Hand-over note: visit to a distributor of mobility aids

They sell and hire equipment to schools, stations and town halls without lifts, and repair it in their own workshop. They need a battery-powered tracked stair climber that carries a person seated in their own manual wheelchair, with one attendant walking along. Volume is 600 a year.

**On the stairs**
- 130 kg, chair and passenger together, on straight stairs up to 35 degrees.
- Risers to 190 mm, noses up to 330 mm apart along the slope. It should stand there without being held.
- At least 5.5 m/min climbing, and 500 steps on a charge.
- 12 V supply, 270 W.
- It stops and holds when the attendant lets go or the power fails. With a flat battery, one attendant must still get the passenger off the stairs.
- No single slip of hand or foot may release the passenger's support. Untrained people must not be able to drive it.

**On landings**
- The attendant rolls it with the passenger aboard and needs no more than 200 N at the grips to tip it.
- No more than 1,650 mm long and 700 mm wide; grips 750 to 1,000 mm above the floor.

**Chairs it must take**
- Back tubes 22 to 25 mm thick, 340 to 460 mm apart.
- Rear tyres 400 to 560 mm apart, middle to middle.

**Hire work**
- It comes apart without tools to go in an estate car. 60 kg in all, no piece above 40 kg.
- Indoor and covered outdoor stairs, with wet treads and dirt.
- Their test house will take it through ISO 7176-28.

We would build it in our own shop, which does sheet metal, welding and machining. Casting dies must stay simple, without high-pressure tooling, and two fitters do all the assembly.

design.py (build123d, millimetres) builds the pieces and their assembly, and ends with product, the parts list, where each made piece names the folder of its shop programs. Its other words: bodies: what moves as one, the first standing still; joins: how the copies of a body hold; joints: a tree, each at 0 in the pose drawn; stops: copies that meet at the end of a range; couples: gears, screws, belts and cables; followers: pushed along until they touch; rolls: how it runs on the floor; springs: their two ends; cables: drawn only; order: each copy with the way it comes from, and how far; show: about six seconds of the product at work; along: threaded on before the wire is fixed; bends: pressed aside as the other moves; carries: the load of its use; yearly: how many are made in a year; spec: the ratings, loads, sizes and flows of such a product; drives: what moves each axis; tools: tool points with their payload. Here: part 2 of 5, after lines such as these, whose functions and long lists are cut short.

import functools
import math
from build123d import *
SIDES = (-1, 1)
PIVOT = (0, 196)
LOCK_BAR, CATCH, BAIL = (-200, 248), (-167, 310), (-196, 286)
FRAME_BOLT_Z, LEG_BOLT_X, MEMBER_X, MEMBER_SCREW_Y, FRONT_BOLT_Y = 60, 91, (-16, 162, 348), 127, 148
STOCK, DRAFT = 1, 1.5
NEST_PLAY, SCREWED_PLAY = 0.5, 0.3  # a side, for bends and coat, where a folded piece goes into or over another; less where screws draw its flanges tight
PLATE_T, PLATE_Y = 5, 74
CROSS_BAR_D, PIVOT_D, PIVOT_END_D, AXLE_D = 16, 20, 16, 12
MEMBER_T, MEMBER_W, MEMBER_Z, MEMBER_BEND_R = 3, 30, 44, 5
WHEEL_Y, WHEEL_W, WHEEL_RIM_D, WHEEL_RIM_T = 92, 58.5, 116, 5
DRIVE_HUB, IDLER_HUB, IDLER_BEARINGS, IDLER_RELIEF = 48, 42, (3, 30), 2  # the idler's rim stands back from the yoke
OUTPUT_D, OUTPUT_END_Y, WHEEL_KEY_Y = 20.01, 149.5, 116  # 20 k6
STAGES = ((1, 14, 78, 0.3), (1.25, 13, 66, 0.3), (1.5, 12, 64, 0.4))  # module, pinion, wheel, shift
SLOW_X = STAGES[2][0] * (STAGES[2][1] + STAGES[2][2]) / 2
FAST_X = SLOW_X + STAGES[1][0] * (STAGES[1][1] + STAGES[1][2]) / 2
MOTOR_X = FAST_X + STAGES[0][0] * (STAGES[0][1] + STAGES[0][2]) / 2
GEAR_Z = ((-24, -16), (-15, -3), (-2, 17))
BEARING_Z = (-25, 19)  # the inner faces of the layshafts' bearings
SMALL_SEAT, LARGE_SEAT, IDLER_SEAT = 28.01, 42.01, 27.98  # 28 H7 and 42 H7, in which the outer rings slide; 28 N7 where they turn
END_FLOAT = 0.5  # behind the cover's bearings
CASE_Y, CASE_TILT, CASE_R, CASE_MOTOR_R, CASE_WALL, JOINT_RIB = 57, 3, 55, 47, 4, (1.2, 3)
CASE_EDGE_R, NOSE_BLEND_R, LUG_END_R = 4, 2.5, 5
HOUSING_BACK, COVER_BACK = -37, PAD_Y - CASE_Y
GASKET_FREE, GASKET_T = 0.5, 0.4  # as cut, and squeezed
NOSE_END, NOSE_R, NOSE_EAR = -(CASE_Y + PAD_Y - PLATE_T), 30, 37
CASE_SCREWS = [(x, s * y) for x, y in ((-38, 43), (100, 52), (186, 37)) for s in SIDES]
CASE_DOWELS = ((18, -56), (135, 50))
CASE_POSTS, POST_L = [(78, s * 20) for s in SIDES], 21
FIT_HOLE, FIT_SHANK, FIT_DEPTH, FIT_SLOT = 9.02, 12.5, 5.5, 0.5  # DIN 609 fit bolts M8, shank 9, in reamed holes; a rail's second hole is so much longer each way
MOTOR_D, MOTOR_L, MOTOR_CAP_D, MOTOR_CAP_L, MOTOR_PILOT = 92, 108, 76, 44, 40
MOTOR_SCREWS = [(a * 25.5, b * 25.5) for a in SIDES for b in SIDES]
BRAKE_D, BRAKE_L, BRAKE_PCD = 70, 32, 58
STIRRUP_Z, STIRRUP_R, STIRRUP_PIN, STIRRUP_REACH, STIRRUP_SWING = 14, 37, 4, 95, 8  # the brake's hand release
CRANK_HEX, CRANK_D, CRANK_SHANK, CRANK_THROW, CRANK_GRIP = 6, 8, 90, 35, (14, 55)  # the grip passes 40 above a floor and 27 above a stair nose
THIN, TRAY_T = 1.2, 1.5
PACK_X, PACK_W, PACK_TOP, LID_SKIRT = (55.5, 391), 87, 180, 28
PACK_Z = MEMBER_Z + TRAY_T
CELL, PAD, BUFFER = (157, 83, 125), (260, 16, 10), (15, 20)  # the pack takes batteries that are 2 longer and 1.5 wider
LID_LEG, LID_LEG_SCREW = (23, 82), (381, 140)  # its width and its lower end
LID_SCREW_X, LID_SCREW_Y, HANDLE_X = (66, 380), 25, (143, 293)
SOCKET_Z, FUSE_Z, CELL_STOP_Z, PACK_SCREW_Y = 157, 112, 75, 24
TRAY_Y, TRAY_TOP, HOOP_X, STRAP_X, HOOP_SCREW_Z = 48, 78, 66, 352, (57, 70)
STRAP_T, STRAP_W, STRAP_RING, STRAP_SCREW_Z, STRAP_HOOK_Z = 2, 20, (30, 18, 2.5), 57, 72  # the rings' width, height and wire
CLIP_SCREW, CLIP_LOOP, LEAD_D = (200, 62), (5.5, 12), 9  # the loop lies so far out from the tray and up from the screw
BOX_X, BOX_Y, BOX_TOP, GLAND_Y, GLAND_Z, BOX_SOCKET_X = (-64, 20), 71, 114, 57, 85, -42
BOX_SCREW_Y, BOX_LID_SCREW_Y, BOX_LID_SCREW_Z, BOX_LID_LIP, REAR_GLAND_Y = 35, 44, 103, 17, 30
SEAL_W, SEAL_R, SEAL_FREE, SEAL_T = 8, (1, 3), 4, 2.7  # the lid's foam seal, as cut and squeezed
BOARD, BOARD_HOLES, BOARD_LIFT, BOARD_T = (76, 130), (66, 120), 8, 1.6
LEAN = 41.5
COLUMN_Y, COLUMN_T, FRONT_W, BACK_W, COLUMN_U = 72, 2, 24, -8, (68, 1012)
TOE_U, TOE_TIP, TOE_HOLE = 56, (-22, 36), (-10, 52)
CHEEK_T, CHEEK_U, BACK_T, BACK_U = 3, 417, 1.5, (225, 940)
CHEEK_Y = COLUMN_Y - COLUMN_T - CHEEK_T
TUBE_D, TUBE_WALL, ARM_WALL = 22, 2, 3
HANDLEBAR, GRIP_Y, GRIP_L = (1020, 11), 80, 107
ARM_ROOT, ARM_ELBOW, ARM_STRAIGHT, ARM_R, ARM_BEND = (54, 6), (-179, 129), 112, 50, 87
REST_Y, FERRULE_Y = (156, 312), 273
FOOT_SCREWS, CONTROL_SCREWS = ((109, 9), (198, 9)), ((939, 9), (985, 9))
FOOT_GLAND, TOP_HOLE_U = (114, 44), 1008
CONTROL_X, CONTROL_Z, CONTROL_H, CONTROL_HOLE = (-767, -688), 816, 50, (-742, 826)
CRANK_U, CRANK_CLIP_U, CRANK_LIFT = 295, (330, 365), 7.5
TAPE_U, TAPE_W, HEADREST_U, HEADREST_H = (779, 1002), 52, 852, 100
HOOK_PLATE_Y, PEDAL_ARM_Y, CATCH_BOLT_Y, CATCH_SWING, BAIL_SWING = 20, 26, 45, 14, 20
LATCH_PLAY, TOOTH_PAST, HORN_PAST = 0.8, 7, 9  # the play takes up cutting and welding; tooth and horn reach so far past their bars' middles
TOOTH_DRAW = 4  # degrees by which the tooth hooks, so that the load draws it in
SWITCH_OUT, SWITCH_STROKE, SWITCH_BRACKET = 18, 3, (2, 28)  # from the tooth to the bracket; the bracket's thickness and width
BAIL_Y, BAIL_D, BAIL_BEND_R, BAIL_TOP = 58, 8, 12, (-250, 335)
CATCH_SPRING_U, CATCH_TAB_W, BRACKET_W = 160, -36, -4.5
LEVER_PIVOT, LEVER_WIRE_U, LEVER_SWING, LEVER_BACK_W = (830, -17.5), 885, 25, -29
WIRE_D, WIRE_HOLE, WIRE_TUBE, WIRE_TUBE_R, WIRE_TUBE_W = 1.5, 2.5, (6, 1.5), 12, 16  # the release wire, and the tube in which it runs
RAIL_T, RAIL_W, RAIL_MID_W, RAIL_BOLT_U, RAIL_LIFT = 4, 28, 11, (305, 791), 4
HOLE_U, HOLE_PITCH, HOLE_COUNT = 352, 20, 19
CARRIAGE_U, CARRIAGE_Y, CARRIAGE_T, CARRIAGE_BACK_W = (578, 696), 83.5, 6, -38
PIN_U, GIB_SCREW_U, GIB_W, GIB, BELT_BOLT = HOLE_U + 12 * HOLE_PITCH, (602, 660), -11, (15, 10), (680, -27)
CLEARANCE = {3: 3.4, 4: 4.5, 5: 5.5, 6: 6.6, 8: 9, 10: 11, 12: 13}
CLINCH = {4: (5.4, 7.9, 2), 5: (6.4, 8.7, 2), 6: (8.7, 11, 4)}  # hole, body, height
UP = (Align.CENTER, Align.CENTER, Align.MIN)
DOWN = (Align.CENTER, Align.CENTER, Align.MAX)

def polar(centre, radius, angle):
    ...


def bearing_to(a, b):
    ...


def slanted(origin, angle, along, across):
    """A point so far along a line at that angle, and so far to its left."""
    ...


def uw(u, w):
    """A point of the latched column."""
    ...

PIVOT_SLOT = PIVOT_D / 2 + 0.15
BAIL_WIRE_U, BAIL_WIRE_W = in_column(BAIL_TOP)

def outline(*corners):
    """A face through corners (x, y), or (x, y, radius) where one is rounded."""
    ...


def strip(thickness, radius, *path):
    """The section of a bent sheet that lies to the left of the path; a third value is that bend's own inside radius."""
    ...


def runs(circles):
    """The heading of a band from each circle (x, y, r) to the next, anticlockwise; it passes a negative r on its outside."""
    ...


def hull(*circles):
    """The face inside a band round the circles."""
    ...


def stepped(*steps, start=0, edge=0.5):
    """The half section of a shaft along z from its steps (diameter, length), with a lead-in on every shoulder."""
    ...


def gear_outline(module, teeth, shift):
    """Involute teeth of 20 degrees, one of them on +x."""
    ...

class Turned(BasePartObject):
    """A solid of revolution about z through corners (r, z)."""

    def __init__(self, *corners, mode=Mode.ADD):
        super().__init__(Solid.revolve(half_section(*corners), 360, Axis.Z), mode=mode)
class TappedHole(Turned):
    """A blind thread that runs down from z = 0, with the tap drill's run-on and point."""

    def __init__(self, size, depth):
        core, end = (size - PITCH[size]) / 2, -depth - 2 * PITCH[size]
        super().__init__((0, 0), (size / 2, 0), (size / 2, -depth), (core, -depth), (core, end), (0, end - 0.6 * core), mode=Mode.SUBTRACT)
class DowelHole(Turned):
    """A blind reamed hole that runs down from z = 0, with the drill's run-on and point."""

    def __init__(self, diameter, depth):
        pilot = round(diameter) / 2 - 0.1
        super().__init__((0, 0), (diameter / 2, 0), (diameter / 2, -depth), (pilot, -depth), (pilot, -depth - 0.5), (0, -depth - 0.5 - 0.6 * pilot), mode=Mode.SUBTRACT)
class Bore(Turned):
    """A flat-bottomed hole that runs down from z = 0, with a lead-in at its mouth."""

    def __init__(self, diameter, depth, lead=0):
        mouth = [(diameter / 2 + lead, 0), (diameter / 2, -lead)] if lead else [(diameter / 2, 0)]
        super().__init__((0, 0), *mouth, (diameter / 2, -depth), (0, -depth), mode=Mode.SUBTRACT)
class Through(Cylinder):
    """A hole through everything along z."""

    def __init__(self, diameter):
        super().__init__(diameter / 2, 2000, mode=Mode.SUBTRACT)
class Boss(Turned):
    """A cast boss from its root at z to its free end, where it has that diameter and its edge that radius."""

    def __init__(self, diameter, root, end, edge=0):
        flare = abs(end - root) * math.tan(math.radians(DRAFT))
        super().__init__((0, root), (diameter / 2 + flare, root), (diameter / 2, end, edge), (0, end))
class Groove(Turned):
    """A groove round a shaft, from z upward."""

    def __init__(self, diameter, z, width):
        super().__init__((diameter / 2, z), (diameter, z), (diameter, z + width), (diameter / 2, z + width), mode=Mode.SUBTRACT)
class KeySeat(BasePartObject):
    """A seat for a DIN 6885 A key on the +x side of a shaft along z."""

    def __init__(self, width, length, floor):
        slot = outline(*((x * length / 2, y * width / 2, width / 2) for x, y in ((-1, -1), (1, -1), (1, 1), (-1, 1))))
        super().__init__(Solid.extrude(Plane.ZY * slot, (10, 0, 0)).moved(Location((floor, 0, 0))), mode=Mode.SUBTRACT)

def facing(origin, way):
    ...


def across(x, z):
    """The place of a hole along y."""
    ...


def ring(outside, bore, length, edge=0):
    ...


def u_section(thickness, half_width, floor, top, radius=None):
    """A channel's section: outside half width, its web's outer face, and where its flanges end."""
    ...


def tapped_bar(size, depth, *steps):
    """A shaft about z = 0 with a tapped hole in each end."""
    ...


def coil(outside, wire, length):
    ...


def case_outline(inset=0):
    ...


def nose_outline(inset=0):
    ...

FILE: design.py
@functools.cache
def housing_casting():
    floor = BEARING_Z[0] - 1
    with BuildPart() as casting:
        extrude(Pos(Z=STOCK) * case_outline(), floor - 5 - STOCK, taper=2)
        fillet(casting.edges().group_by(Axis.Z)[0], CASE_EDGE_R)
        extrude(Pos(Z=floor - 4) * nose_outline(), NOSE_END - STOCK - floor + 4, taper=1)
        fillet(casting.faces().filter_by(Plane.XY).sort_by(Axis.Z)[1].inner_wires()[0].edges(), NOSE_BLEND_R)
        extrude(Pos(Z=STOCK) * case_outline(-JOINT_RIB[0]), -JOINT_RIB[1] - STOCK, taper=5)
        with Locations(*CASE_SCREWS, *CASE_DOWELS):
            Boss(13, STOCK, -20, LUG_END_R)
        with Locations((SLOW_X, 0), (FAST_X, 0)):
            Boss(40, floor - 4, HOUSING_BACK + 0.5, 3)
        with Locations((MOTOR_X, 0)):
            Boss(MOTOR_D - 3, floor - 0.5, HOUSING_BACK - STOCK)
        extrude(Pos(Z=STOCK) * case_outline(CASE_WALL), floor - STOCK, taper=2, mode=Mode.SUBTRACT)
        loft([Pos(Z=z) * nose_outline(inset) for z, inset in ((floor, 5), (NOSE_END + 20, 7))], mode=Mode.SUBTRACT)
        Turned((0, NOSE_END + 20), (18.2, NOSE_END + 20), (17.5, NOSE_END - STOCK), (0, NOSE_END - STOCK), mode=Mode.SUBTRACT)
        with Locations((MOTOR_X, 0)):
            Turned((0, floor), (MOTOR_PILOT / 2 - 1.5, floor), (MOTOR_PILOT / 2 - 2, HOUSING_BACK - STOCK), (0, HOUSING_BACK - STOCK), mode=Mode.SUBTRACT)
    return casting.part


NIPPLE_X = 78


def nipple_place():
    """On the case's top wall, square to it."""
    way = runs([(0, 0, CASE_R), (MOTOR_X, 0, CASE_MOTOR_R)])[0]
    return facing((*polar(polar((0, 0), CASE_R - 0.3, way - 90), NIPPLE_X, way), -9), (*polar((0, 0), 1, way - 90), 0))


def make_gear_housing():
    with BuildPart() as housing:
        add(housing_casting())
        with Locations((0, 0, NOSE_END)):
            Box(600, 200, -NOSE_END, align=UP, mode=Mode.INTERSECT)
        with Locations((MOTOR_X, 0, HOUSING_BACK)):
            Box(MOTOR_D + 4, MOTOR_D + 4, 5, align=DOWN, mode=Mode.SUBTRACT)
            Through(MOTOR_PILOT)
            with Locations(*MOTOR_SCREWS):
                Cylinder(2.5, BEARING_Z[0] - 1 - HOUSING_BACK, align=UP, mode=Mode.SUBTRACT)
        with Locations((SLOW_X, 0, BEARING_Z[0] - 1), (FAST_X, 0, BEARING_Z[0] - 1)):
            Bore(SMALL_SEAT, 7, 0.5)  # 6001
            Bore(20, 8)
        with Locations(facing((0, 0, NOSE_END), (0, 0, -1))):
            Bore(LARGE_SEAT, 12, 0.5)  # 6004
        with Locations(*(facing((0, s * NOSE_EAR, NOSE_END), (0, 0, -1)) for s in SIDES)):
            TappedHole(5, 13)
        with Locations(*CASE_SCREWS):
            TappedHole(5, 13)
        with Locations(*CASE_DOWELS):
            DowelHole(4.98, 12)
            Bore(4.98, 1, 0.5)
        with Locations(nipple_place()):
            Cylinder(3, 12, mode=Mode.SUBTRACT)
    return housing.part


COVER_LUG = 11


@functools.cache
def cover_casting():
    joint, floor, back = GASKET_T - STOCK, BEARING_Z[1] + 1, COVER_BACK + STOCK
    with BuildPart() as casting:
        extrude(Pos(Z=joint) * case_outline(), floor + 5 - joint, taper=2)
        fillet(casting.edges().group_by(Axis.Z)[-1], CASE_EDGE_R)
        extrude(Pos(Z=joint) * case_outline(-JOINT_RIB[0]), JOINT_RIB[1] + STOCK, taper=5)
        with Locations(*CASE_SCREWS, *CASE_DOWELS):
            Boss(13.5, joint, COVER_LUG)
        extrude(Pos(Z=floor + 4) * hull((0, 0, 28), (FAST_X, 0, 19)), back - floor - 4, taper=5)
        with Locations(*CASE_POSTS):
            Boss(18, floor + 4, back)
        with Locations((MOTOR_X, 0)):
            Boss(BRAKE_D + 2, floor + 4, back)
        extrude(Pos(Z=joint) * case_outline(CASE_WALL), floor - joint, taper=2, mode=Mode.SUBTRACT)
        with Locations(*CASE_POSTS):
            Boss(16, floor + 1, COVER_BACK - POST_L)
        Turned((0, floor), (16.5, floor), (16, back), (0, back), mode=Mode.SUBTRACT)
    return casting.part


def make_gear_cover():
    floor = BEARING_Z[1] + 1
    with BuildPart() as cover:
        add(cover_casting())
        with Locations((0, 0, GASKET_T)):
            Box(600, 200, COVER_BACK - GASKET_T, align=UP, mode=Mode.INTERSECT)
        with Locations(*(facing((x, 0, floor), (0, 0, -1)) for x in (SLOW_X, FAST_X))):
            Bore(SMALL_SEAT, 7 + END_FLOAT, 0.5)  # 6001
            Bore(20, 8 + END_FLOAT)
        with Locations(facing((0, 0, floor), (0, 0, -1))):
            Bore(LARGE_SEAT, 11 + END_FLOAT, 0.5)  # 6004
        Through(35)
        with Locations((MOTOR_X, 0, COVER_BACK)):
            Bore(16, 5, 0.5)  # lip seal 8 x 16 x 5
            Through(10)
            with PolarLocations(BRAKE_PCD / 2, 3):
                Through(4)
        with Locations(*((*post, COVER_BACK) for post in CASE_POSTS)):
            Through(8)
            DowelHole(FIT_HOLE, FIT_DEPTH)
            Bore(FIT_HOLE, 1, 0.5)
        with Locations(*CASE_SCREWS):
            Through(CLEARANCE[5])
            with Locations((0, 0, COVER_LUG)):
                Cylinder(5, 30, align=UP, mode=Mode.SUBTRACT)
        with Locations(*(facing((*dowel, GASKET_T), (0, 0, -1)) for dowel in CASE_DOWELS)):
            DowelHole(5.03, 8)
            Bore(5.03, 1, 0.5)
    return cover.part


def make_gasket():
    with BuildPart() as gasket:
        with BuildSketch():
            add(case_outline())
            with Locations(*CASE_SCREWS, *CASE_DOWELS):
                Circle(6.5)
            add(case_outline(CASE_WALL), mode=Mode.SUBTRACT)
            with Locations(*CASE_SCREWS, *CASE_DOWELS):
                Circle(CLEARANCE[5] / 2, mode=Mode.SUBTRACT)
        extrude(amount=GASKET_FREE)
    return gasket.part


def make_stay_plate():
    """Joins the nose of the gear housing to the left rail, and keeps its bearing in; z = 0 on the nose."""
    with BuildPart() as stay:
        extrude(hull((0, -NOSE_EAR, 9), (*CASE_POSTS[0], 11), (*CASE_POSTS[1], 11), (0, NOSE_EAR, 9), (0, 0, NOSE_R - 2)), PLATE_T)
        Through(35)
        with Locations(*CASE_POSTS):
            Through(FIT_HOLE)
        with Locations(*((0, s * NOSE_EAR, PLATE_T) for s in SIDES)):
            CounterSinkHole(CLEARANCE[5] / 2, 5.7, PLATE_T, 90)
    return stay.part


KEYS = {4: 2.5, 6: 3.5, 8: 4}  # DIN 6885: width and depth in the shaft
GEAR_SEAT_D, LAYSHAFT_D = 25.02, 12.01  # 25 m6 and 12 k6, ground
GEAR_BORES = ((LAYSHAFT_D - 0.03,), (LAYSHAFT_D - 0.03, 4, 7.8), (GEAR_SEAT_D - 0.04, 8, 15.8))  # pressed on: bore, and the keyway's width and reach
SECOND_KEY = (4, 10)


def gear_wheel(stage, bore, key=None, keyway=None):
    module, _, teeth, shift = STAGES[stage]
    width = GEAR_Z[stage][1] - GEAR_Z[stage][0]
    with BuildPart() as gear:
        extrude(gear_outline(module, teeth, -shift), width)
        Turned((0, 0), (bore / 2 + 0.5, 0), (bore / 2, 0.5), (bore / 2, width - 0.5), (bore / 2 + 0.5, width), (0, width), mode=Mode.SUBTRACT)
        if key:
            Box(keyway, key, 100, align=(Align.MIN, Align.CENTER, Align.CENTER), mode=Mode.SUBTRACT)
    return gear.part


def make_first_gear():
    return gear_wheel(0, *GEAR_BORES[0])


def make_second_gear():
    return gear_wheel(1, *GEAR_BORES[1])


def make_output_gear():
    return gear_wheel(2, *GEAR_BORES[2])


def layshaft_steps(stage):
    """Seat of bearing and gear, pinion, shoulder, seat of the cover's bearing."""
    module, teeth, _, shift = STAGES[stage]
    start, end = GEAR_Z[stage - 1][1], GEAR_Z[stage][1] + 0.5
    return [(LAYSHAFT_D, start - BEARING_Z[0] + 8), (module * (teeth + 2 + 2 * shift), end - start), (math.floor(2 * module * (teeth - 2.5 + 2 * shift)) / 2, BEARING_Z[1] - end), (LAYSHAFT_D, 8)]


def layshaft(stage):
    module, teeth, _, shift = STAGES[stage]
    high, steps = GEAR_Z[stage - 1][1], layshaft_steps(stage)
    with BuildPart() as shaft:
        revolve(stepped(steps[0], (steps[2][0], steps[1][1] + steps[2][1]), steps[3], start=BEARING_Z[0] - 8), Axis.Z)
        extrude(Pos(Z=high) * gear_outline(module, teeth, shift), steps[1][1])
    return shaft.part


def make_fast_layshaft():
    return layshaft(1)


def make_slow_layshaft():
    with BuildPart() as shaft:
        add(layshaft(2))
        with Locations((0, 0, sum(GEAR_Z[1]) / 2)):
            KeySeat(*SECOND_KEY, 6 - KEYS[4])
    return shaft.part


def make_first_shim():
    return ring(16.5, 12.1, GEAR_Z[0][0] - BEARING_Z[0])


def make_gear_spacer():
    return ring(16.5, 12.1, GEAR_Z[1][0] - BEARING_Z[0], 0.3)


OUTPUT_SEAT_Y, OUTPUT_THREAD, RELIEF = WHEEL_Y + DRIVE_HUB - 1.5, 17, (15.4, 2)


def output_steps():
    """From the left end: thread M17 x 1, seats of wheel and bearing, body, collar, gear seat, and out again."""
    end, left, collar = (OUTPUT_THREAD, OUTPUT_END_Y - OUTPUT_SEAT_Y), NOSE_END + 12, 5
    return [end, (OUTPUT_D, left + CASE_Y + OUTPUT_SEAT_Y), (25, GEAR_Z[2][0] - collar - left), (28, collar), (GEAR_SEAT_D, BEARING_Z[1] - GEAR_Z[2][0]), (OUTPUT_D, OUTPUT_SEAT_Y - CASE_Y - BEARING_Z[1]), end]


def make_output_shaft():
    with BuildPart() as shaft:
        revolve(stepped(*output_steps(), start=-CASE_Y - OUTPUT_END_Y), Axis.Z)
        for z in (-OUTPUT_SEAT_Y - RELIEF[1], OUTPUT_SEAT_Y):
            Groove(RELIEF[0], z - CASE_Y, RELIEF[1])
        with Locations(*((0, 0, s * WHEEL_KEY_Y - CASE_Y) for s in SIDES)):
            KeySeat(6, 36, OUTPUT_D / 2 - KEYS[6])
        with Locations((0, 0, sum(GEAR_Z[2]) / 2)):
            KeySeat(8, 18, GEAR_SEAT_D / 2 - KEYS[8])
    return shaft.part


def make_right_spacer():
    return ring(26.5, 20.1, WHEEL_Y - CASE_Y - BEARING_Z[1] - 12, 0.3)


def make_left_spacer():
    return ring(26.5, 20.1, WHEEL_Y + CASE_Y + NOSE_END, 0.3)


MOTOR_SHAFT_END = COVER_BACK + 26
ARMATURE_D, ARMATURE_L, ARMATURE_GAP = 54, 72, 18
MOTOR_END = -MOTOR_L - MOTOR_CAP_L


def make_motor():
    """z = 0 on its flange, the body toward -z; four tie bolts hold it from outside, in the notches of its cap."""
    with BuildPart() as motor:
        revolve(stepped((34, 3), (MOTOR_CAP_D, MOTOR_CAP_L - 3), (MOTOR_D, MOTOR_L - 16), (MOTOR_D - 2, 1), (MOTOR_D, 15), (MOTOR_PILOT - 0.03, 4), start=MOTOR_END, edge=2), Axis.Z)
        with Locations((0, 0, MOTOR_END + 16)):
            Box(MOTOR_CAP_D + 6, 18, 18)  # brush holders
        with Locations((0, 0, MOTOR_END + 3)):
            Torus(23, 1.5)  # the bead of its cap
            Box(MOTOR_CAP_D - 8, 9, 4)  # and the rib across it
        with BuildSketch():
            RectangleRounded(MOTOR_D + 1, MOTOR_D + 1, 20)
        extrude(amount=-15)  # its cast end shield
        Through(12.1)
        with Locations((0, 0, -ARMATURE_GAP + 1)):
            Bore(ARMATURE_D + 1, ARMATURE_L + 2)
        with Locations(*((*screw, -MOTOR_L - 1) for screw in MOTOR_SCREWS)):
            Through(CLEARANCE[5])
            Cylinder(7, MOTOR_CAP_L, align=DOWN, mode=Mode.SUBTRACT)
    return motor.part


def make_motor_rotor():
    """The motor's armature and pinion shaft, which runs on through the cover to the brake; its rear end takes the hand crank"""
    module, teeth, _, shift = STAGES[0]
    low, high, rear = GEAR_Z[0][0] - 1, GEAR_Z[0][1] + 0.5, HOUSING_BACK + MOTOR_END + 0.5
    with BuildPart() as rotor:
        revolve(stepped((12, high - rear), (8, MOTOR_SHAFT_END - high), start=rear), Axis.Z)
        with Locations((0, 0, HOUSING_BACK - ARMATURE_GAP)):
            Cylinder(ARMATURE_D / 2, ARMATURE_L, align=DOWN)
        extrude(Pos(Z=low) * gear_outline(module, teeth, shift), high - low)
        with Locations((3, 0, COVER_BACK + 4)):
            Box(5, 10, 40, align=(Align.MIN, Align.CENTER, Align.MIN), mode=Mode.SUBTRACT)
        with BuildSketch(Plane.XY.offset(rear)):
            RegularPolygon(CRANK_HEX / 2 + 0.05, 6, major_radius=False)
        extrude(amount=12, mode=Mode.SUBTRACT)
    return rotor.part


def make_hand_crank():
    tip, (grip_d, grip_l) = 14, CRANK_GRIP
    with BuildPart() as crank:
        with BuildLine():
            FilletPolyline((tip, 0), (CRANK_SHANK, 0), (CRANK_SHANK, CRANK_THROW), (CRANK_SHANK + 16, CRANK_THROW), radius=10)
        with BuildSketch(Plane.YZ.offset(tip)):
            Circle(CRANK_D / 2)
        sweep()
        with BuildSketch(Plane.YZ):
            RegularPolygon(CRANK_HEX / 2, 6, major_radius=False)
        extrude(amount=tip)
        with Locations(facing((CRANK_SHANK + 16, CRANK_THROW, 0), (1, 0, 0))):
            Turned((0, 0), (grip_d / 2 - 1, 0, 1), (grip_d / 2, grip_l, 4), (0, grip_l))
    return crank.part


CRANK_CLIP_EYE = 12


def make_crank_clip():
    """Its rubber lining grips the crank; z = 0 on the column's back, y from its screw"""
    with BuildPart() as clip:
        with Locations((0, 3.5)):
            Box(12, 17, 2, align=UP)
        with Locations(facing((0, CRANK_CLIP_EYE, CRANK_LIFT), (1, 0, 0))):
            Cylinder(CRANK_LIFT - 0.5, 12)
            Through(CRANK_D)
        Through(CLEARANCE[4])
    return clip.part


def make_brake():
    with BuildPart() as brake:
        revolve(stepped((BRAKE_D, 5), (BRAKE_D - 3, 4), (BRAKE_D, BRAKE_L - 9), edge=1), Axis.Z)
        with Locations((0, 0, 4)):
            Cylinder(22, 12, align=UP, mode=Mode.SUBTRACT)
        Cylinder(7, BRAKE_L - 3, align=UP, mode=Mode.SUBTRACT)
        with PolarLocations(BRAKE_PCD / 2, 3):
            Through(CLEARANCE[4])
        with Locations(*(facing((0, s * BRAKE_D / 2, STIRRUP_Z), (0, s, 0)) for s in SIDES)):
            Bore(STIRRUP_PIN + 0.1, 4)
    return brake.part


def make_brake_lever():
    """Pulled outward it lifts the brake, whose springs return it when it is let go; z = 0 on its pins"""
    thick, wide = 2, 8
    with BuildPart() as lever:
        with BuildSketch():
            Circle(STIRRUP_R + thick)
            Circle(STIRRUP_R, mode=Mode.SUBTRACT)
            split(bisect_by=Plane.YZ.offset(-wide / 2))
        extrude(amount=wide / 2, both=True)
        with Locations(*(facing((0, s * (STIRRUP_R + 1), 0), (0, -s, 0)) for s in SIDES)):
            Cylinder(STIRRUP_PIN / 2, 6, align=UP)
        with Locations(facing((0, 0, 0), (1, 0, 0))):
            Turned((0, STIRRUP_R + 1), (3, STIRRUP_R + 1), (3, STIRRUP_REACH - 30), (5, STIRRUP_REACH - 30), (6, STIRRUP_REACH, 3), (0, STIRRUP_REACH))
    return lever.part


def make_brake_disc():
    with BuildPart() as disc:
        with BuildSketch():
            Circle(4.01)
            with Locations((3.01, 0)):
                Rectangle(5, 10, align=(Align.MIN, Align.CENTER), mode=Mode.SUBTRACT)
        extrude(amount=11.8)
    with BuildPart() as hub:
        Cylinder(21.8, 11.8, align=UP)
        add(disc.part, mode=Mode.SUBTRACT)
    return hub.part


# ---------------------------------------------------------------- battery pack and its tray

def make_pack_frame():
    rear, front = PACK_X
    top, lip, fold = PACK_TOP - THIN, 19, 2 * THIN
    with BuildPart() as frame:
        extrude(Plane.XZ * strip(THIN, THIN, (rear + lip, top), (rear, top), (rear, PACK_Z), (front, PACK_Z), (front, top), (front - lip, top)), PACK_W / 2 - fold, both=True)
        extrude(Plane.YZ.offset(rear + fold) * u_section(THIN, PACK_W / 2, PACK_Z, PACK_Z + 16), front - rear - 2 * fold)
        extrude(Pos(Z=LID_LEG_SCREW[1]) * strip(THIN, THIN, (front - lip + 1, -PACK_W / 2), (front, -PACK_W / 2), (front, PACK_W / 2), (front - lip + 1, PACK_W / 2)), 8, both=True)
        with Locations(*((x, s * LID_SCREW_Y, top) for x in LID_SCREW_X for s in SIDES)):
            Bore(CLINCH[4][0], THIN)
        with Locations(across(*LID_LEG_SCREW)):
            Through(CLINCH[4][0])
        for y, z, diameter in ((0, SOCKET_Z, 22.3), *((s * PACK_SCREW_Y, z, CLEARANCE[4]) for z in (FUSE_Z, CELL_STOP_Z) for s in SIDES)):
            with Locations(facing((front, y, z), (1, 0, 0))):
                Bore(diameter, THIN)
    return frame.part


LID_Y = PACK_W / 2 + NEST_PLAY / 2 + THIN


def make_pack_lid():
    (rear, front), (leg, foot), skirt = PACK_X, LID_LEG, PACK_TOP - LID_SKIRT
    with BuildPart() as lid:
        extrude(Plane.YZ.offset(rear) * u_section(THIN, LID_Y, PACK_TOP, foot), front - rear)
        extrude(Plane.XZ * outline((rear, PACK_TOP), (rear, skirt), (front - leg, skirt, 2), (front - leg, foot, 2), (front, foot, 2), (front, PACK_TOP)), LID_Y, both=True, mode=Mode.INTERSECT)
        with Locations(across(*LID_LEG_SCREW)):
            Through(CLEARANCE[4])
        with Locations(*((x, s * LID_SCREW_Y) for x in LID_SCREW_X for s in SIDES)):
            Through(CLEARANCE[4])
        with Locations(*((x, 0) for x in HANDLE_X)):
            Through(CLINCH[5][0])
    return lid.part


def make_pack_pad():
    """Squeezed by 3 between lid and batteries"""
    with BuildPart() as pad:
        with BuildSketch():
            RectangleRounded(*PAD[:2], 2)
        extrude(amount=PAD[2])
    return pad.part


def make_battery_stop():
    """Squeezed by 1 to 5 between the pack's end and the batteries"""
    with BuildPart() as stop:
        revolve(stepped(BUFFER), Axis.Z)
        with Locations(facing((0, 0, 0), (0, 0, -1))):
            Bore(4, 8)
    return stop.part


TERMINAL = (CELL[0] - 10, 10, CELL[2] - 5)


def make_battery():
    with BuildPart() as battery:
        with BuildSketch():
            RectangleRounded(*CELL[:2], 3, align=(Align.MIN, Align.CENTER))
        extrude(amount=CELL[2])
        chamfer(battery.edges().group_by(Axis.Z)[0], 1.5)
        with Locations((CELL[0] - 14, 0, CELL[2] - 9)):
            Box(28, 36, 9, align=UP, mode=Mode.SUBTRACT)  # the terminals' well
        with Locations(*((TERMINAL[0], s * TERMINAL[1], CELL[2] - 9) for s in SIDES)):
            Box(6.3, 6.3, 3, align=UP)
    return battery.part


def make_handle_strap():
    span = HANDLE_X[1] - HANDLE_X[0] - 36
    with BuildPart() as strap:
        with BuildSketch(Plane.XZ):
            with BuildLine():
                ThreePointArc((-span / 2, 1), (0, 18), (span / 2, 1))
                ThreePointArc((-span / 2, 6), (0, 22), (span / 2, 6))
                Line((-span / 2, 1), (-span / 2, 6))
                Line((span / 2, 1), (span / 2, 6))
            make_face()
        extrude(amount=10, both=True)
    return strap.part


def make_handle_end():
    with BuildPart() as end:
        Box(36, 27, 8, align=UP)
        fillet(end.edges().group_by(Axis.Z)[-1], 2)
        Through(CLEARANCE[5])
    return end.part


def make_fuse_holder():
    with BuildPart() as holder:
        Box(26, 62, 15, align=UP)
        with Locations(*((0, s * PACK_SCREW_Y, 10) for s in SIDES)):
            Bore(4, 10)
    return holder.part


def socket(neck):
    """A round panel socket; z = 0 on the panel's outer face."""
    with BuildPart() as part:
        revolve(stepped((neck - 4, 6), (neck, 5 + THIN), (neck + 5, 3), (neck - 2, 8), start=-THIN - 11), Axis.Z)
    return part.part


def plug(neck, length):
    """Its ring screws onto the socket."""
    with BuildPart() as part:
        revolve(stepped((neck + 4, 0.3 * length), (neck, 0.35 * length), (neck + 2, 0.15 * length), (neck - 6, 0.2 * length), start=4, edge=1), Axis.Z)
        with Locations((0, 0, 11)):
            Bore(neck - 2, 8)
    return part.part


def make_battery_tray():
    rear, front, fold = PACK_X[0] - 2, PACK_X[1] + 2, 2 * TRAY_T
    with BuildPart() as tray:
        extrude(Plane.YZ.offset(rear + fold) * u_section(TRAY_T, TRAY_Y, MEMBER_Z, TRAY_TOP), front - rear - 2 * fold)
        extrude(Plane.XZ * outline((rear + fold, MEMBER_Z), (front - fold, MEMBER_Z), (front - fold, TRAY_TOP, 4), (rear + fold, TRAY_TOP, 2)), TRAY_Y, both=True, mode=Mode.INTERSECT)
        extrude(Plane.XZ * strip(TRAY_T, TRAY_T, (rear, MEMBER_Z + 11), (rear, MEMBER_Z), (front, MEMBER_Z), (front, MEMBER_Z + 11)), TRAY_Y - fold, both=True)
        with Locations(*(across(HOOP_X, z) for z in HOOP_SCREW_Z), across(STRAP_X, STRAP_SCREW_Z), across(*CLIP_SCREW)):
            Through(CLINCH[4][0])
    return tray.part


def make_cable_clip():
    """Keeps a power lead off the track; z = 0 on the tray, y up from its screw"""
    with BuildPart() as clip:
        with Locations((0, 3.5)):
            Box(10, 17, 2, align=UP)
        with Locations(facing((0, CLIP_LOOP[1], CLIP_LOOP[0]), (1, 0, 0))):
            Cylinder(LEAD_D / 2 + 0.9, 10)
            Through(LEAD_D)
        Through(CLEARANCE[4])
    return clip.part


def make_rear_hoop():
    with BuildPart() as hoop:
        extrude(Plane.YZ * u_section(2, TRAY_Y + 2, PACK_TOP + 5.5, HOOP_SCREW_Z[0] - 8), 10, both=True)
        with Locations(*(across(0, z) for z in HOOP_SCREW_Z)):
            Through(CLEARANCE[4])
    return hoop.part


RING_Y = TRAY_Y + 2 * STRAP_T
RING_Z = (STRAP_HOOK_Z + STRAP_T - STRAP_RING[2] / 2, PACK_TOP + STRAP_T + STRAP_RING[2] / 2 - STRAP_RING[1])  # the lower bar of each ring


def make_battery_strap():
    side = [(RING_Y + 1.5, 0), polar((RING_Y + 1.5, 0), 9, 35)]
    with BuildPart() as strap:
        extrude(Plane.YZ * strip(STRAP_T, STRAP_T, *((-y, z) for y, z in side[::-1]), *side), STRAP_W / 2, both=True)
    return strap.part


def make_strap_hook():
    """z = 0 on the tray, y up from its screw."""
    bend = 120
    corner = (STRAP_HOOK_Z - STRAP_SCREW_Z + 2 * STRAP_T * math.tan(math.radians(bend / 2)), 0)
    with BuildPart() as hook:
        extrude(Plane.YZ * strip(STRAP_T, STRAP_T, (-8, 0), corner, polar(corner, 15, bend)), STRAP_W / 2 - 1, both=True)
        Through(CLEARANCE[4])
    return hook.part


def make_strap_ring():
    """In the side view, from its lower bar."""
    width, height, wire = STRAP_RING
    with BuildPart() as part:
        with BuildSketch(Plane.YZ):
            Circle(wire / 2)
        sweep(path=outline((-width / 2, 0, 5), (width / 2, 0, 5), (width / 2, height, 5), (-width / 2, height, 5)).outer_wire())
    return part.part


def make_rubber_strap():
    """In the side view, as it is stretched between its rings; its eyes are a tight fit on their bars."""
    eyes = (RING_Z[0] + STRAP_RING[1], RING_Z[1])
    with BuildPart() as strap:
        with BuildSketch(Plane.YZ):
            with Locations((sum(eyes) / 2, 0)):
                Rectangle(eyes[1] - eyes[0], 3)
            with Locations(*((z, 0) for z in eyes)):
                Circle(3.5)
                Circle(STRAP_RING[2] / 2 - 0.1, mode=Mode.SUBTRACT)
        extrude(amount=STRAP_W / 2 - 1, both=True)
    return strap.part


# ---------------------------------------------------------------- switch box

BOX_MID_X = sum(BOX_X) / 2
STANDOFFS = [(BOX_MID_X + a * BOARD_HOLES[0] / 2, b * BOARD_HOLES[1] / 2) for a in SIDES for b in SIDES]


BOX_RIM = BOX_TOP - THIN - SEAL_T
BOX_LID_SCREWS = [((BOX_X[way > 0], s * BOX_LID_SCREW_Y, BOX_LID_SCREW_Z), way) for way in SIDES for s in SIDES]


def make_switch_box():
    """Floor and ends; the sides are welded in all round, and the rim is ground level for the seal."""
    rear, front = BOX_X
    with BuildPart() as box:
        extrude(Plane.XZ * strip(THIN, THIN, (rear, BOX_RIM), (rear, MEMBER_Z), (front, MEMBER_Z), (front, BOX_RIM)), BOX_Y, both=True)
        with Locations(*STANDOFFS):
            Through(4.2)
        with Locations(*((MEMBER_X[0], s * BOX_SCREW_Y) for s in SIDES)):
            Through(CLINCH[5][0])
        with Locations(*(facing(place, (way, 0, 0)) for place, way in BOX_LID_SCREWS)):
            Bore(CLINCH[4][0], THIN)
        with Locations(*(facing((front, s * GLAND_Y, GLAND_Z), (1, 0, 0)) for s in SIDES), facing((rear, REAR_GLAND_Y, GLAND_Z), (-1, 0, 0))):
            Bore(16.3, THIN)
    return box.part


def make_switch_box_side():
    """In the side view."""
    rear, front, floor = BOX_X[0] + THIN, BOX_X[1] - THIN, MEMBER_Z + THIN
    with BuildPart() as side:
        extrude(outline((rear, BOX_RIM), (rear, floor, THIN), (front, floor, THIN), (front, BOX_RIM)), THIN)
    return side.part


BOX_LID_OUT = SCREWED_PLAY + THIN


def make_switch_box_lid():
    """Its four lips shed the water past the seal."""
    rear, front, half, edge, fold = BOX_X[0] - BOX_LID_OUT, BOX_X[1] + BOX_LID_OUT, BOX_Y + NEST_PLAY + THIN, BOX_TOP - BOX_LID_LIP, 2 * THIN
    with BuildPart() as lid:
        extrude(Plane.XZ * strip(THIN, THIN, (front, edge), (front, BOX_TOP), (rear, BOX_TOP), (rear, edge)), half - fold, both=True)
        extrude(Plane.YZ.offset(rear + fold) * u_section(THIN, half, BOX_TOP, edge), front - rear - 2 * fold)
        with Locations(*(facing((BOX_MID_X, s * BOX_LID_SCREW_Y, BOX_LID_SCREW_Z), (1, 0, 0)) for s in SIDES)):
            Through(CLEARANCE[4])
        with Locations((BOX_SOCKET_X, 0)):
            Through(16.3)
    return lid.part


BOX_SEAL = (BOX_X[1] - BOX_X[0] + 2 * SCREWED_PLAY, 2 * (BOX_Y + NEST_PLAY))


def make_box_seal():
    """Closed-cell foam, squeezed by a third between the lid and the box's rim."""
    with BuildPart() as seal:
        with BuildSketch():
            RectangleRounded(*BOX_SEAL, SEAL_R[0])
            RectangleRounded(*(size - 2 * SEAL_W for size in BOX_SEAL), SEAL_R[1], mode=Mode.SUBTRACT)
        extrude(amount=SEAL_FREE)
    return seal.part


def make_relay_board():
    with BuildPart() as board:
        with BuildSketch():
            Rectangle(*BOARD)
            with GridLocations(*BOARD_HOLES, 2, 2):
                Circle(1.6, mode=Mode.SUBTRACT)
        extrude(amount=BOARD_T)
    return board.part


# ---------------------------------------------------------------- column; x is u, z is w

TOE_WAY = bearing_to((TOE_U, FRONT_W), TOE_TIP)


def toe_w(u):
    return FRONT_W + (TOE_U - u) * (TOE_TIP[1] - FRONT_W) / (TOE_U - TOE_TIP[0])


def make_column_channel():
    low, high = COLUMN_U
    flat, under = COLUMN_Y - 2 * COLUMN_T, FRONT_W - COLUMN_T
    with BuildPart() as channel:
        extrude(Plane.YZ.offset(low) * u_section(COLUMN_T, COLUMN_Y, FRONT_W, BACK_W), high - low)
        extrude(Plane.XZ * strip(COLUMN_T, COLUMN_T, (low - 4, FRONT_W), (TOE_U, FRONT_W), TOE_TIP), COLUMN_Y - COLUMN_T, both=True)
        with Locations((low - 4, 0, under)):
            Box(HANDLEBAR[0] - low + 4, 2 * flat - 4, COLUMN_T, align=(Align.MIN, Align.CENTER, Align.MIN))
        with Locations(across(*HANDLEBAR)):
            Cylinder(TUBE_D / 2, 2 * COLUMN_Y, mode=Mode.SUBTRACT, rotation=(0, 0, 45))
        with Locations(*(across(*screw) for screw in FOOT_SCREWS + CONTROL_SCREWS)):
            Through(CLEARANCE[5])
        with Locations(*(across(u, RAIL_MID_W) for u in RAIL_BOLT_U)):
            Through(CLEARANCE[8])
        with Locations(*(facing((TOE_HOLE[0], s * TOE_HOLE[1], toe_w(TOE_HOLE[0])), spot(polar((0, 0), 1, TOE_WAY - 90))) for s in SIDES)):
            Through(4)
        with Locations((TOP_HOLE_U, 0)):
            Through(4)
    return channel.part


CRANK_CLIPS = [(u, -CRANK_THROW / 2 + CRANK_CLIP_EYE) for u in CRANK_CLIP_U]

def make_column_back():
    """Closes the channel to a box"""
    wide = COLUMN_Y - COLUMN_T
    side = [(BACK_U[0], CHEEK_Y), (CHEEK_U + 1, CHEEK_Y), (CHEEK_U + 1, wide), (BACK_U[1], wide)]
    with BuildPart() as back:
        extrude(outline(*side, *((u, -y) for u, y in side[::-1])), BACK_T)
        with Locations((BAIL_WIRE_U, 0), (LEVER_WIRE_U, 0)):
            Through(WIRE_TUBE[0] + 0.3)
        with Locations(*CRANK_CLIPS):
            Through(CLINCH[4][0])
    return back.part


def make_wire_tube():
    """Leads the greased release wire through the column's box. Both ends are welded into the back, so the wire is threaded from outside"""
    outside, wall = WIRE_TUBE
    with BuildPart() as part:
        with BuildLine(Plane.XZ):
            FilletPolyline((BAIL_WIRE_U, BACK_W), (BAIL_WIRE_U, WIRE_TUBE_W), (LEVER_WIRE_U, WIRE_TUBE_W), (LEVER_WIRE_U, BACK_W), radius=WIRE_TUBE_R)
        with BuildSketch(facing((BAIL_WIRE_U, 0, BACK_W), (0, 0, 1))):
            Circle(outside / 2)
            Circle(outside / 2 - wall, mode=Mode.SUBTRACT)
        sweep()
    return part.part


def under_toe(u):
    """The point of the toe's underside."""
    return uw(*polar((u, toe_w(u)), COLUMN_T, TOE_WAY + 90))


def jaws(slot):
    """The fork round the pivot shaft, from its short jaw to the tip of the toe."""
    return [uw(20, -30) + (20,), uw(-14, -27) + (6,), uw(-22, -16) + (3,), uw(-14, -slot), uw(0, -slot), uw(0, slot), uw(-41, slot) + (2,), uw(-41, 21) + (5,), under_toe(TOE_TIP[0])]


def make_jaw_plate():
    """Doubles the cheek's fork, which takes 200 N at the grips against the upright stop"""
    with BuildPart() as plate:
        extrude(outline(uw(36, -22) + (6,), *jaws(PIVOT_SLOT), under_toe(36)), PLATE_T)
        with Locations(PIVOT):
            Through(2 * PIVOT_SLOT)
    return plate.part


def make_cheek():
    """In the side view; its slot sits on the pivot shaft, its saddle on the lock bar, and its long jaw stops it upright."""
    under, slot, saddle = FRONT_W - COLUMN_T, PIVOT_SLOT, polar(LOCK_BAR, 1, bearing_to(PIVOT, LOCK_BAR) + 90)
    with BuildPart() as cheek:
        extrude(outline(uw(CHEEK_U, under - COLUMN_T), uw(CHEEK_U, -11) + (3,), uw(393, -37) + (3,), uw(246, -37) + (10,), (-211, 252), saddle, (-191.5, 244), (-184, 210, 5), *jaws(slot),
                        uw(TOE_U - 0.15, under), uw(COLUMN_U[0] - 4, under), uw(COLUMN_U[0] - 1, under - COLUMN_T)), CHEEK_T)
        for places, diameter in (([PIVOT], 2 * slot), ([saddle], CROSS_BAR_D + 2), ([CATCH], TUBE_D + 0.3), ([uw(*ARM_ROOT)], TUBE_D + 0.3), ([uw(*screw) for screw in FOOT_SCREWS], CLEARANCE[5]), ([BAIL], CLEARANCE[6]),
                                 ([uw(RAIL_BOLT_U[0], RAIL_MID_W)], CLEARANCE[8])):
            with Locations(*places):
                Through(diameter)
        extrude(outline(uw(244, BACK_W + 1) + (1,), uw(246, BACK_W - 5) + (1,), uw(266, BACK_W + 1) + (0.5,)), CHEEK_T, mode=Mode.SUBTRACT)  # the slit under the channel's edge
    return cheek.part


def tube(length, diameter=TUBE_D, wall=TUBE_WALL):
    return ring(diameter, diameter - 2 * wall, length)


ARM_REACH = math.dist(uw(*ARM_ROOT), ARM_ELBOW)
ARM_LEG = (ARM_REACH - ARM_R * (1 - math.cos(math.radians(ARM_BEND)))) / math.sin(math.radians(ARM_BEND)) - 4


def make_arm():
    """One bow through both cheeks; z runs across the column, x toward the wheel rests, to which its ends are coped."""
    with BuildPart() as arm:
        with BuildLine(Plane.XZ):
            Line((0, -ARM_STRAIGHT), (0, ARM_STRAIGHT))
            for s in SIDES:
                bend = JernArc((0, s * ARM_STRAIGHT), (0, s), ARM_R, -s * ARM_BEND)
                leg = PolarLine(bend @ 1, ARM_LEG, s * (90 - ARM_BEND))
        with BuildSketch(facing(leg @ 1, leg % 1)):
            Circle(TUBE_D / 2)
            Circle(TUBE_D / 2 - ARM_WALL, mode=Mode.SUBTRACT)
        sweep()
        with Locations((ARM_REACH, 0)):
            Through(TUBE_D)
    return arm.part


def make_wheel_rest():
    return tube(REST_Y[1] - REST_Y[0])


def make_handlebar():
    return tube(2 * (GRIP_Y + GRIP_L - 5))


def make_grip():
    with BuildPart() as grip:
        with BuildSketch(Plane.XZ):
            with BuildLine():
                Polyline((15.5, 0), (TUBE_D / 2, 0), (TUBE_D / 2, GRIP_L - 5), (0, GRIP_L - 5), (0, GRIP_L), (12.5, GRIP_L))
                Spline((12.5, GRIP_L), (15.8, GRIP_L - 4), (16.5, GRIP_L - 18), (17, GRIP_L / 2), (15.5, 0))
            make_face()
        revolve(axis=Axis.Z)
    return grip.part


def make_ferrule():
    depth = REST_Y[1] - FERRULE_Y
    with BuildPart() as ferrule:
        Turned((TUBE_D / 2 - 0.3, 0), (13.5, 0, 1), (16.5, depth + 6, 4), (0, depth + 6), (0, depth), (TUBE_D / 2 - 0.3, depth))
    return ferrule.part


def make_tube_plug():
    with BuildPart() as part:
        Turned((0, -10), (TUBE_D / 2 - TUBE_WALL + 0.3, -10), (TUBE_D / 2 - TUBE_WALL + 0.3, 0), (TUBE_D / 2, 0), (TUBE_D / 2, 2, 1.5), (0, 2))
    return part.part


def make_foot_bracket():
    """Stiffens the foot, seats the catch spring and holds the cable"""
    low, high = FOOT_SCREWS[0][0] - 12, FOOT_SCREWS[1][0] + 12
    with BuildPart() as bracket:
        extrude(Plane.YZ.offset(low) * u_section(BACK_T, CHEEK_Y - SCREWED_PLAY, BRACKET_W, 18), high - low)
        with Locations(*(across(*screw) for screw in FOOT_SCREWS), Location((CATCH_SPRING_U, 0))):
            Through(CLINCH[5][0])
        with Locations(FOOT_GLAND):
            Through(16.3)
    return bracket.part


CONTROLS = (-48, -14, 48)  # key switch, stop button, battery gauge
ROCKER_Y, PANEL_Z, CONTROL_Y = 17, CONTROL_Z + 22, COLUMN_Y - COLUMN_T - SCREWED_PLAY


def make_control_box():
    rear, front = CONTROL_X
    half, fold = CONTROL_Y, 2 * THIN
    side = outline((rear + fold, CONTROL_Z), (front, CONTROL_Z), (front, CONTROL_Z + 13), (-729, CONTROL_Z + CONTROL_H), (rear + fold, CONTROL_Z + CONTROL_H))
    with BuildPart() as box:
        extrude(Plane.YZ.offset(rear) * u_section(THIN, half, CONTROL_Z, CONTROL_Z + 70), front - rear)
        extrude(Plane.XZ * side, half, both=True, mode=Mode.INTERSECT)
        extrude(Plane.XZ * strip(THIN, THIN, (rear, CONTROL_Z + CONTROL_H), (rear, CONTROL_Z), (front, CONTROL_Z)), half - fold, both=True)
        with Locations(*(across(*uw(*screw)) for screw in CONTROL_SCREWS)):
            Through(CLINCH[5][0])
        with Locations(*(facing((rear, y, PANEL_Z), (-1, 0, 0)) for y in CONTROLS)):
            Bore(16.3, THIN)
        with Locations(facing((CONTROL_HOLE[0], half, CONTROL_HOLE[1]), (0, 1, 0))):
            Bore(5, THIN)
        with Locations((rear, ROCKER_Y, PANEL_Z)):
            Box(2 * fold, 13, 19.4, mode=Mode.SUBTRACT)
    return box.part


def panel_unit(*head):
    """A 16 mm panel unit; z = 0 on the panel's outer face."""
    with BuildPart() as unit:
        revolve(stepped((14, 16), (16, 7 + THIN), *head, start=-23 - THIN), Axis.Z)
    return unit.part


def make_key_switch():
    with BuildPart() as switch:
        add(panel_unit((20, 2), (14, 5)))
        with Locations((0, 0, 7)):
            Box(2, 14, 10, align=UP)
    return switch.part


def make_rocker_switch():
    with BuildPart() as switch:
        Box(19.4, 13, 17, align=DOWN)
        Box(22, 15.5, 2, align=UP)
        extrude(Plane.XZ * outline((-8, 2), (8, 2), (8, 6), (0, 4), (-8, 6)), 5, both=True)
    return switch.part


def make_slope_indicator():
    """Under the control box's floor, which is level on a level floor"""
    with BuildPart() as indicator:
        Box(50, 14, 12, align=UP)
        fillet(indicator.edges().group_by(Axis.Z)[-1], 3)
    return indicator.part


def tape(length):
    with BuildPart() as part:
        with BuildSketch():
            RectangleRounded(length, TAPE_W, 8)
        extrude(amount=1)
    return part.part


def headrest_section(shrink):
    """Across the column and out of its front: a flat back, two wings and a hollow for the head."""
    back, wing, deep, hollow = 76 - shrink, 108 - shrink, 84 - shrink, 34 - shrink
    side = [(back, 0, 6), (wing, deep - 7, 8), (wing - 14, deep, 8)]
    return outline(*side, (0, hollow - 10, 60), *((-y, w, r) for y, w, r in side[::-1]))


def make_headrest():
    """z runs along the column from its middle; y = 0 is its back."""
    with BuildPart() as rest:
        extrude(headrest_section(0), HEADREST_H / 2, both=True, taper=1)
        fillet(rest.faces().sort_by(Axis.Z)[0].edges() + rest.faces().sort_by(Axis.Z)[-1].edges(), 4)
    return rest.part


# ---------------------------------------------------------------- latch; plates lie in the side view

CATCH_WAY, CATCH_REACH = bearing_to(CATCH, LOCK_BAR), math.dist(CATCH, LOCK_BAR)
BAIL_WAY, BAIL_REACH = bearing_to(BAIL, BAIL_TOP), math.dist(BAIL, BAIL_TOP)
CATCH_HUB_D, BAIL_PIN_D = 28, 10
PEDAL_FOOT, PEDAL_TOP = (-257, 267), (-237, 309)  # below the hub and leaning forward, so that a push swings the teeth out


def on_tooth(along, side):
    """A point beside the lock bar: so far beyond it from the catch's pivot, and so far toward the front."""
    return slanted(CATCH, CATCH_WAY, CATCH_REACH + along, side)


TOOTH_FACE = CROSS_BAR_D / 2 + LATCH_PLAY
TOOTH_RAMP = (on_tooth(TOOTH_FACE + 3, -TOOTH_PAST), on_tooth(28, 17))
SWITCH_WAY = bearing_to(*TOOTH_RAMP) + 90
SWITCH_AT = polar(TOOTH_RAMP[0], 11, SWITCH_WAY - 90)
SWITCH_SCREWS = [slanted(SWITCH_AT, SWITCH_WAY, 10 - SWITCH_OUT, s * 7) for s in SIDES]


def latch_plate(*corners):
    """A plate round the catch's pivot, with the slot whose ends stop it on the safety bar's pin."""
    with BuildPart() as plate:
        extrude(outline(*corners), PLATE_T)
        with Locations(CATCH):
            Cylinder(19, PLATE_T, align=UP)
            Through(CATCH_HUB_D + 0.2)
        with BuildSketch():
            SlotArc(Edge.make_three_point_arc(*(polar(CATCH, math.dist(CATCH, BAIL), bearing_to(CATCH, BAIL) - share * CATCH_SWING) for share in (0, 0.5, 1))), BAIL_PIN_D + 0.3)
        extrude(amount=PLATE_T, dir=(0, 0, 1), mode=Mode.SUBTRACT)
    return plate.part


def make_catch_plate():
    """The tooth under the lock bar, the finger for the spring, and the tail under the pedal. The tooth snaps over the bar while the pedal stays locked."""
    draw = math.tan(math.radians(TOOTH_DRAW))
    tooth = [on_tooth(-15, TOOTH_FACE) + (3,), on_tooth(TOOTH_FACE * (1 + draw), TOOTH_FACE) + (3,), on_tooth(TOOTH_FACE - TOOTH_PAST * draw, -TOOTH_PAST), TOOTH_RAMP[0], TOOTH_RAMP[1] + (4,),
             on_tooth(11, 29) + (10,), on_tooth(-30, 26) + (6,)]
    finger = [uw(CATCH_SPRING_U - 12, CATCH_TAB_W - PLATE_T - 9) + (3,), uw(CATCH_SPRING_U - 12, CATCH_TAB_W - PLATE_T), uw(CATCH_SPRING_U + 12, CATCH_TAB_W - PLATE_T)]
    return latch_plate(*tooth, *finger, uw(CATCH_SPRING_U + 24, -30), uw(214, -12), (-205, 314, 20), PEDAL_TOP, PEDAL_FOOT, (-196, 270, 10))


def make_pedal_arm():
    """Its horn lies behind the safety bar, which keeps the pedal from being pushed."""
    rod = BAIL_D / 2
    horn = [slanted(BAIL, BAIL_WAY, BAIL_REACH + along, side) + (r,) for along, side, r in (
        (-13, rod, 5), (rod + LATCH_PLAY, rod, 1), (rod + LATCH_PLAY, -HORN_PAST, 1), (12, -HORN_PAST, 3), (15, 14, 7))]
    return latch_plate(uw(214, -12), (-205, 314, 20), *horn, PEDAL_TOP, PEDAL_FOOT, (-186, 273, 10), CATCH)


def make_catch_hub():
    return ring(CATCH_HUB_D, TUBE_D + 0.25, 2 * PEDAL_ARM_Y - 1)


PEDAL_HUB_L = CHEEK_Y - 0.5 - PEDAL_ARM_Y


def make_pedal_hub():
    with BuildPart() as hub:
        add(ring(CATCH_HUB_D, TUBE_D + 0.25, PEDAL_HUB_L))
        with Locations(facing((0, 0, CATCH_BOLT_Y - PEDAL_ARM_Y), (1, 0, 0))):
            Through(CLEARANCE[5])
    return hub.part


def make_catch_tube():
    with BuildPart() as part:
        add(tube(2 * (CHEEK_Y + CHEEK_T)))
        with Locations(*(facing((0, 0, CHEEK_Y + CHEEK_T + s * CATCH_BOLT_Y), (1, 0, 0)) for s in SIDES)):
            Through(CLEARANCE[5])
    return part.part


def make_pedal():
    with BuildPart() as pedal:
        with BuildSketch():
            RectangleRounded(math.dist(PEDAL_FOOT, PEDAL_TOP) - 4, 2 * (PEDAL_ARM_Y + PLATE_T) + 10, 5)
        extrude(amount=3)
    return pedal.part


SWITCH_Y = HOOK_PLATE_Y + PLATE_T / 2


def make_switch_bracket():
    """On the left side plate; z runs along the switch toward the tooth"""
    (thickness, width), back = SWITCH_BRACKET, -SWITCH_OUT - SWITCH_BRACKET[0]
    with BuildPart() as bracket:
        extrude(Plane.YZ * strip(thickness, thickness, (SWITCH_Y - 13, back), (PLATE_Y, back), (PLATE_Y, 0)), width / 2, both=True)
        with Locations((0, SWITCH_Y)):
            Through(12.3)
        with Locations(*(across(s * 7, 10 - SWITCH_OUT) for s in SIDES)):
            Through(CLINCH[5][0])
    return bracket.part


SWITCH_BARREL = (-46, -8)


def make_latch_switch():
    """Closed only while a tooth is home under the lock bar; z = 0 on the tooth"""
    rear, front = SWITCH_BARREL
    with BuildPart() as switch:
        revolve(stepped((12, front - rear), start=rear), Axis.Z)
        with Locations((0, 0, front)):
            Bore(5.1, 14)
    return switch.part


def make_switch_plunger():
    with BuildPart() as plunger:
        Turned((0, -20), (2.5, -20), (2.5, 0, 2), (0, 0))
    return plunger.part


def make_spring_tab():
    with BuildPart() as tab:
        with BuildSketch():
            RectangleRounded(20, 2 * (HOOK_PLATE_Y + PLATE_T) + 8, 2)
        extrude(amount=PLATE_T)
        Through(5)
    return tab.part


CATCH_SPRING = (13, 1.6, BRACKET_W - CATCH_TAB_W)


def make_catch_spring():
    return coil(*CATCH_SPRING)


BAIL_EYE_D = 16
BAIL_LEG = (BAIL[0] - BAIL_EYE_D / 2 - BAIL_TOP[0], BAIL_TOP[1] - BAIL[1])


def wire_way():
    """The middle of the safety bar's cross rod, facing the column."""
    return facing((-BAIL_LEG[0], 0, BAIL_LEG[1]), (math.sin(math.radians(LEAN)), 0, math.cos(math.radians(LEAN))))


def make_safety_bar():
    """Its two legs start at the eyes, run back and then up."""
    back, up = BAIL_LEG
    side = [(0, BAIL_Y, 0), (-back, BAIL_Y, 0), (-back, BAIL_Y, up)]
    with BuildPart() as bar:
        with BuildLine():
            FilletPolyline(*side, *((x, -y, z) for x, y, z in side[::-1]), radius=BAIL_BEND_R)
        with BuildSketch(facing(side[0], (-1, 0, 0))):
            Circle(BAIL_D / 2)
        sweep()
        with Locations(wire_way()):
            Through(WIRE_HOLE)
    return bar.part


def make_safety_bar_eye():
    return ring(BAIL_EYE_D, BAIL_PIN_D + 0.3, 2 * (CHEEK_Y - 0.5 - BAIL_Y), 0.5)


def make_safety_bar_pin():
    return tapped_bar(6, 12, (BAIL_PIN_D, 2 * CHEEK_Y))


SEAT_T = 3


def make_spring_seat():
    """Centres a spring, and lets the release wire through"""
    with BuildPart() as seat:
        revolve(stepped((15, SEAT_T), (11.3, 4)), Axis.Z)
        Through(WIRE_HOLE)
    return seat.part


def make_wire_nipple():
    """Swaged onto the release wire's upper end"""
    return ring(6, WIRE_D + 0.1, 6, 0.5)


def make_screw_nipple():
    """Clamps the release wire behind the safety bar, and sets its length"""
    with BuildPart() as nipple:
        add(ring(7, WIRE_D + 0.3, 8, 0.5))
        with Locations(facing((2, 0, 4), (1, 0, 0))):
            Turned((0, 0), (2, 0), (2, 3), (3, 3), (3, 5.5), (0, 5.5))  # its screw
    return nipple.part


BAIL_SPRING = (14, 1.1, BACK_W - BAIL_WIRE_W - BAIL_D / 2 - 2 * SEAT_T)


def make_safety_bar_spring():
    return coil(*BAIL_SPRING)


LEVER_LUG_Y, LEVER_T, LEVER_BRACKET_T, LEVER_TAIL = 13, 3, 2, 18


def make_lever_bracket():
    """A long foot spreads the lever's pull over the column's back"""
    u, w = LEVER_PIVOT
    low, high, rim = u - LEVER_TAIL, LEVER_WIRE_U - 6, BACK_W - 9
    with BuildPart() as bracket:
        extrude(Plane.YZ.offset(low) * u_section(LEVER_BRACKET_T, LEVER_LUG_Y, BACK_W, w - 6), high - low)
        extrude(Plane.XZ * outline((low, BACK_W), (low, rim), (u - 4, w - 6, 5), (high, w - 6, 3), (high, BACK_W)), LEVER_LUG_Y, both=True, mode=Mode.INTERSECT)
        with Locations(across(u, w)):
            Through(5.3)
    return bracket.part


def make_release_lever():
    """Its ears rest on the column's back, and their tails stop it when it is pulled"""
    u, w = LEVER_PIVOT
    half, tail, swing = LEVER_LUG_Y + 0.4 + LEVER_T, LEVER_TAIL, math.radians(LEVER_SWING)
    tip = w + (BACK_W - w - tail * math.sin(swing)) / math.cos(swing)
    with BuildPart() as lever:
        extrude(Plane.YZ.offset(u - tail) * u_section(LEVER_T, half, LEVER_BACK_W, BACK_W), 80)
        extrude(Plane.XZ * outline((u - tail, LEVER_BACK_W), (u + 62, LEVER_BACK_W), (u + 62, BACK_W, 4), (u + 12, BACK_W), (u - tail, tip)), half, both=True, mode=Mode.INTERSECT)
        neck = half - 2 * LEVER_T - 1
        side = [(u + 62, neck), (u + 76, neck, 4), (u + 76, 36, 5), (u + 98, 36, 5)]
        extrude(Pos(Z=LEVER_BACK_W) * outline(*side, *((x, -y, *r) for x, y, *r in side[::-1])), LEVER_T)
        with Locations(across(u, w)):
            Through(5.3)
        with Locations((LEVER_WIRE_U, 0)):
            Through(WIRE_HOLE)
    return lever.part


# ---------------------------------------------------------------- height rails, carriage and clamps

def make_height_rail():
    """x is u; z = 0 lies on the column's side."""
    low, high = RAIL_BOLT_U
    end, slope = RAIL_W / 2, 20
    with BuildPart() as rail:
        extrude(Plane.XZ * strip(RAIL_T, RAIL_T + 1, (low - end, 0), (low + 13, 0), (low + 13 + slope, RAIL_LIFT), (high - 13 - slope, RAIL_LIFT), (high - 13, 0), (high + end, 0)), end, both=True)
        extrude(hull((low, 0, end), (high, 0, end)), 20, mode=Mode.INTERSECT)
        with Locations(*((u, 0) for u in RAIL_BOLT_U)):
            Through(CLEARANCE[8])
        with Locations(*((HOLE_U + k * HOLE_PITCH, 0) for k in range(HOLE_COUNT))):
            Through(10)
    return rail.part


PIN_BOSS_D = 18


def make_carriage():
    """Thick enough for 660 N on each clamp at its widest."""
    low, high = CARRIAGE_U
    half, front = CARRIAGE_Y + CARRIAGE_T, RAIL_MID_W + RAIL_W / 2 + 0.8 + CARRIAGE_T
    with BuildPart() as carriage:
        extrude(Plane.YZ.offset(low) * u_section(CARRIAGE_T, half, front, CARRIAGE_BACK_W, 5), high - low)
        extrude(Plane.XZ * outline((low, front), (low, GIB_W - 9, 4), (BELT_BOLT[0] - 28, GIB_W - 9, 6), (BELT_BOLT[0] - 12, CARRIAGE_BACK_W, 6), (high, CARRIAGE_BACK_W, 6), (high, front)), half, both=True, mode=Mode.INTERSECT)
        for places, diameter in (([(PIN_U, RAIL_MID_W)], 13), ([(u, GIB_W) for u in GIB_SCREW_U], CLEARANCE[6]), ([BELT_BOLT], CLEARANCE[8])):
            with Locations(*(across(*place) for place in places)):
                Through(diameter)
    return carriage.part


def make_gib():
    """Runs behind a height rail"""
    low, high = CARRIAGE_U
    with BuildPart() as gib:
        with BuildSketch():
            with Locations(((low + high) / 2, 0)):
                Rectangle(high - low, GIB[0])
        extrude(amount=GIB[1])
        with Locations(*((u, 0) for u in GIB_SCREW_U)):
            Through(6)
    return gib.part
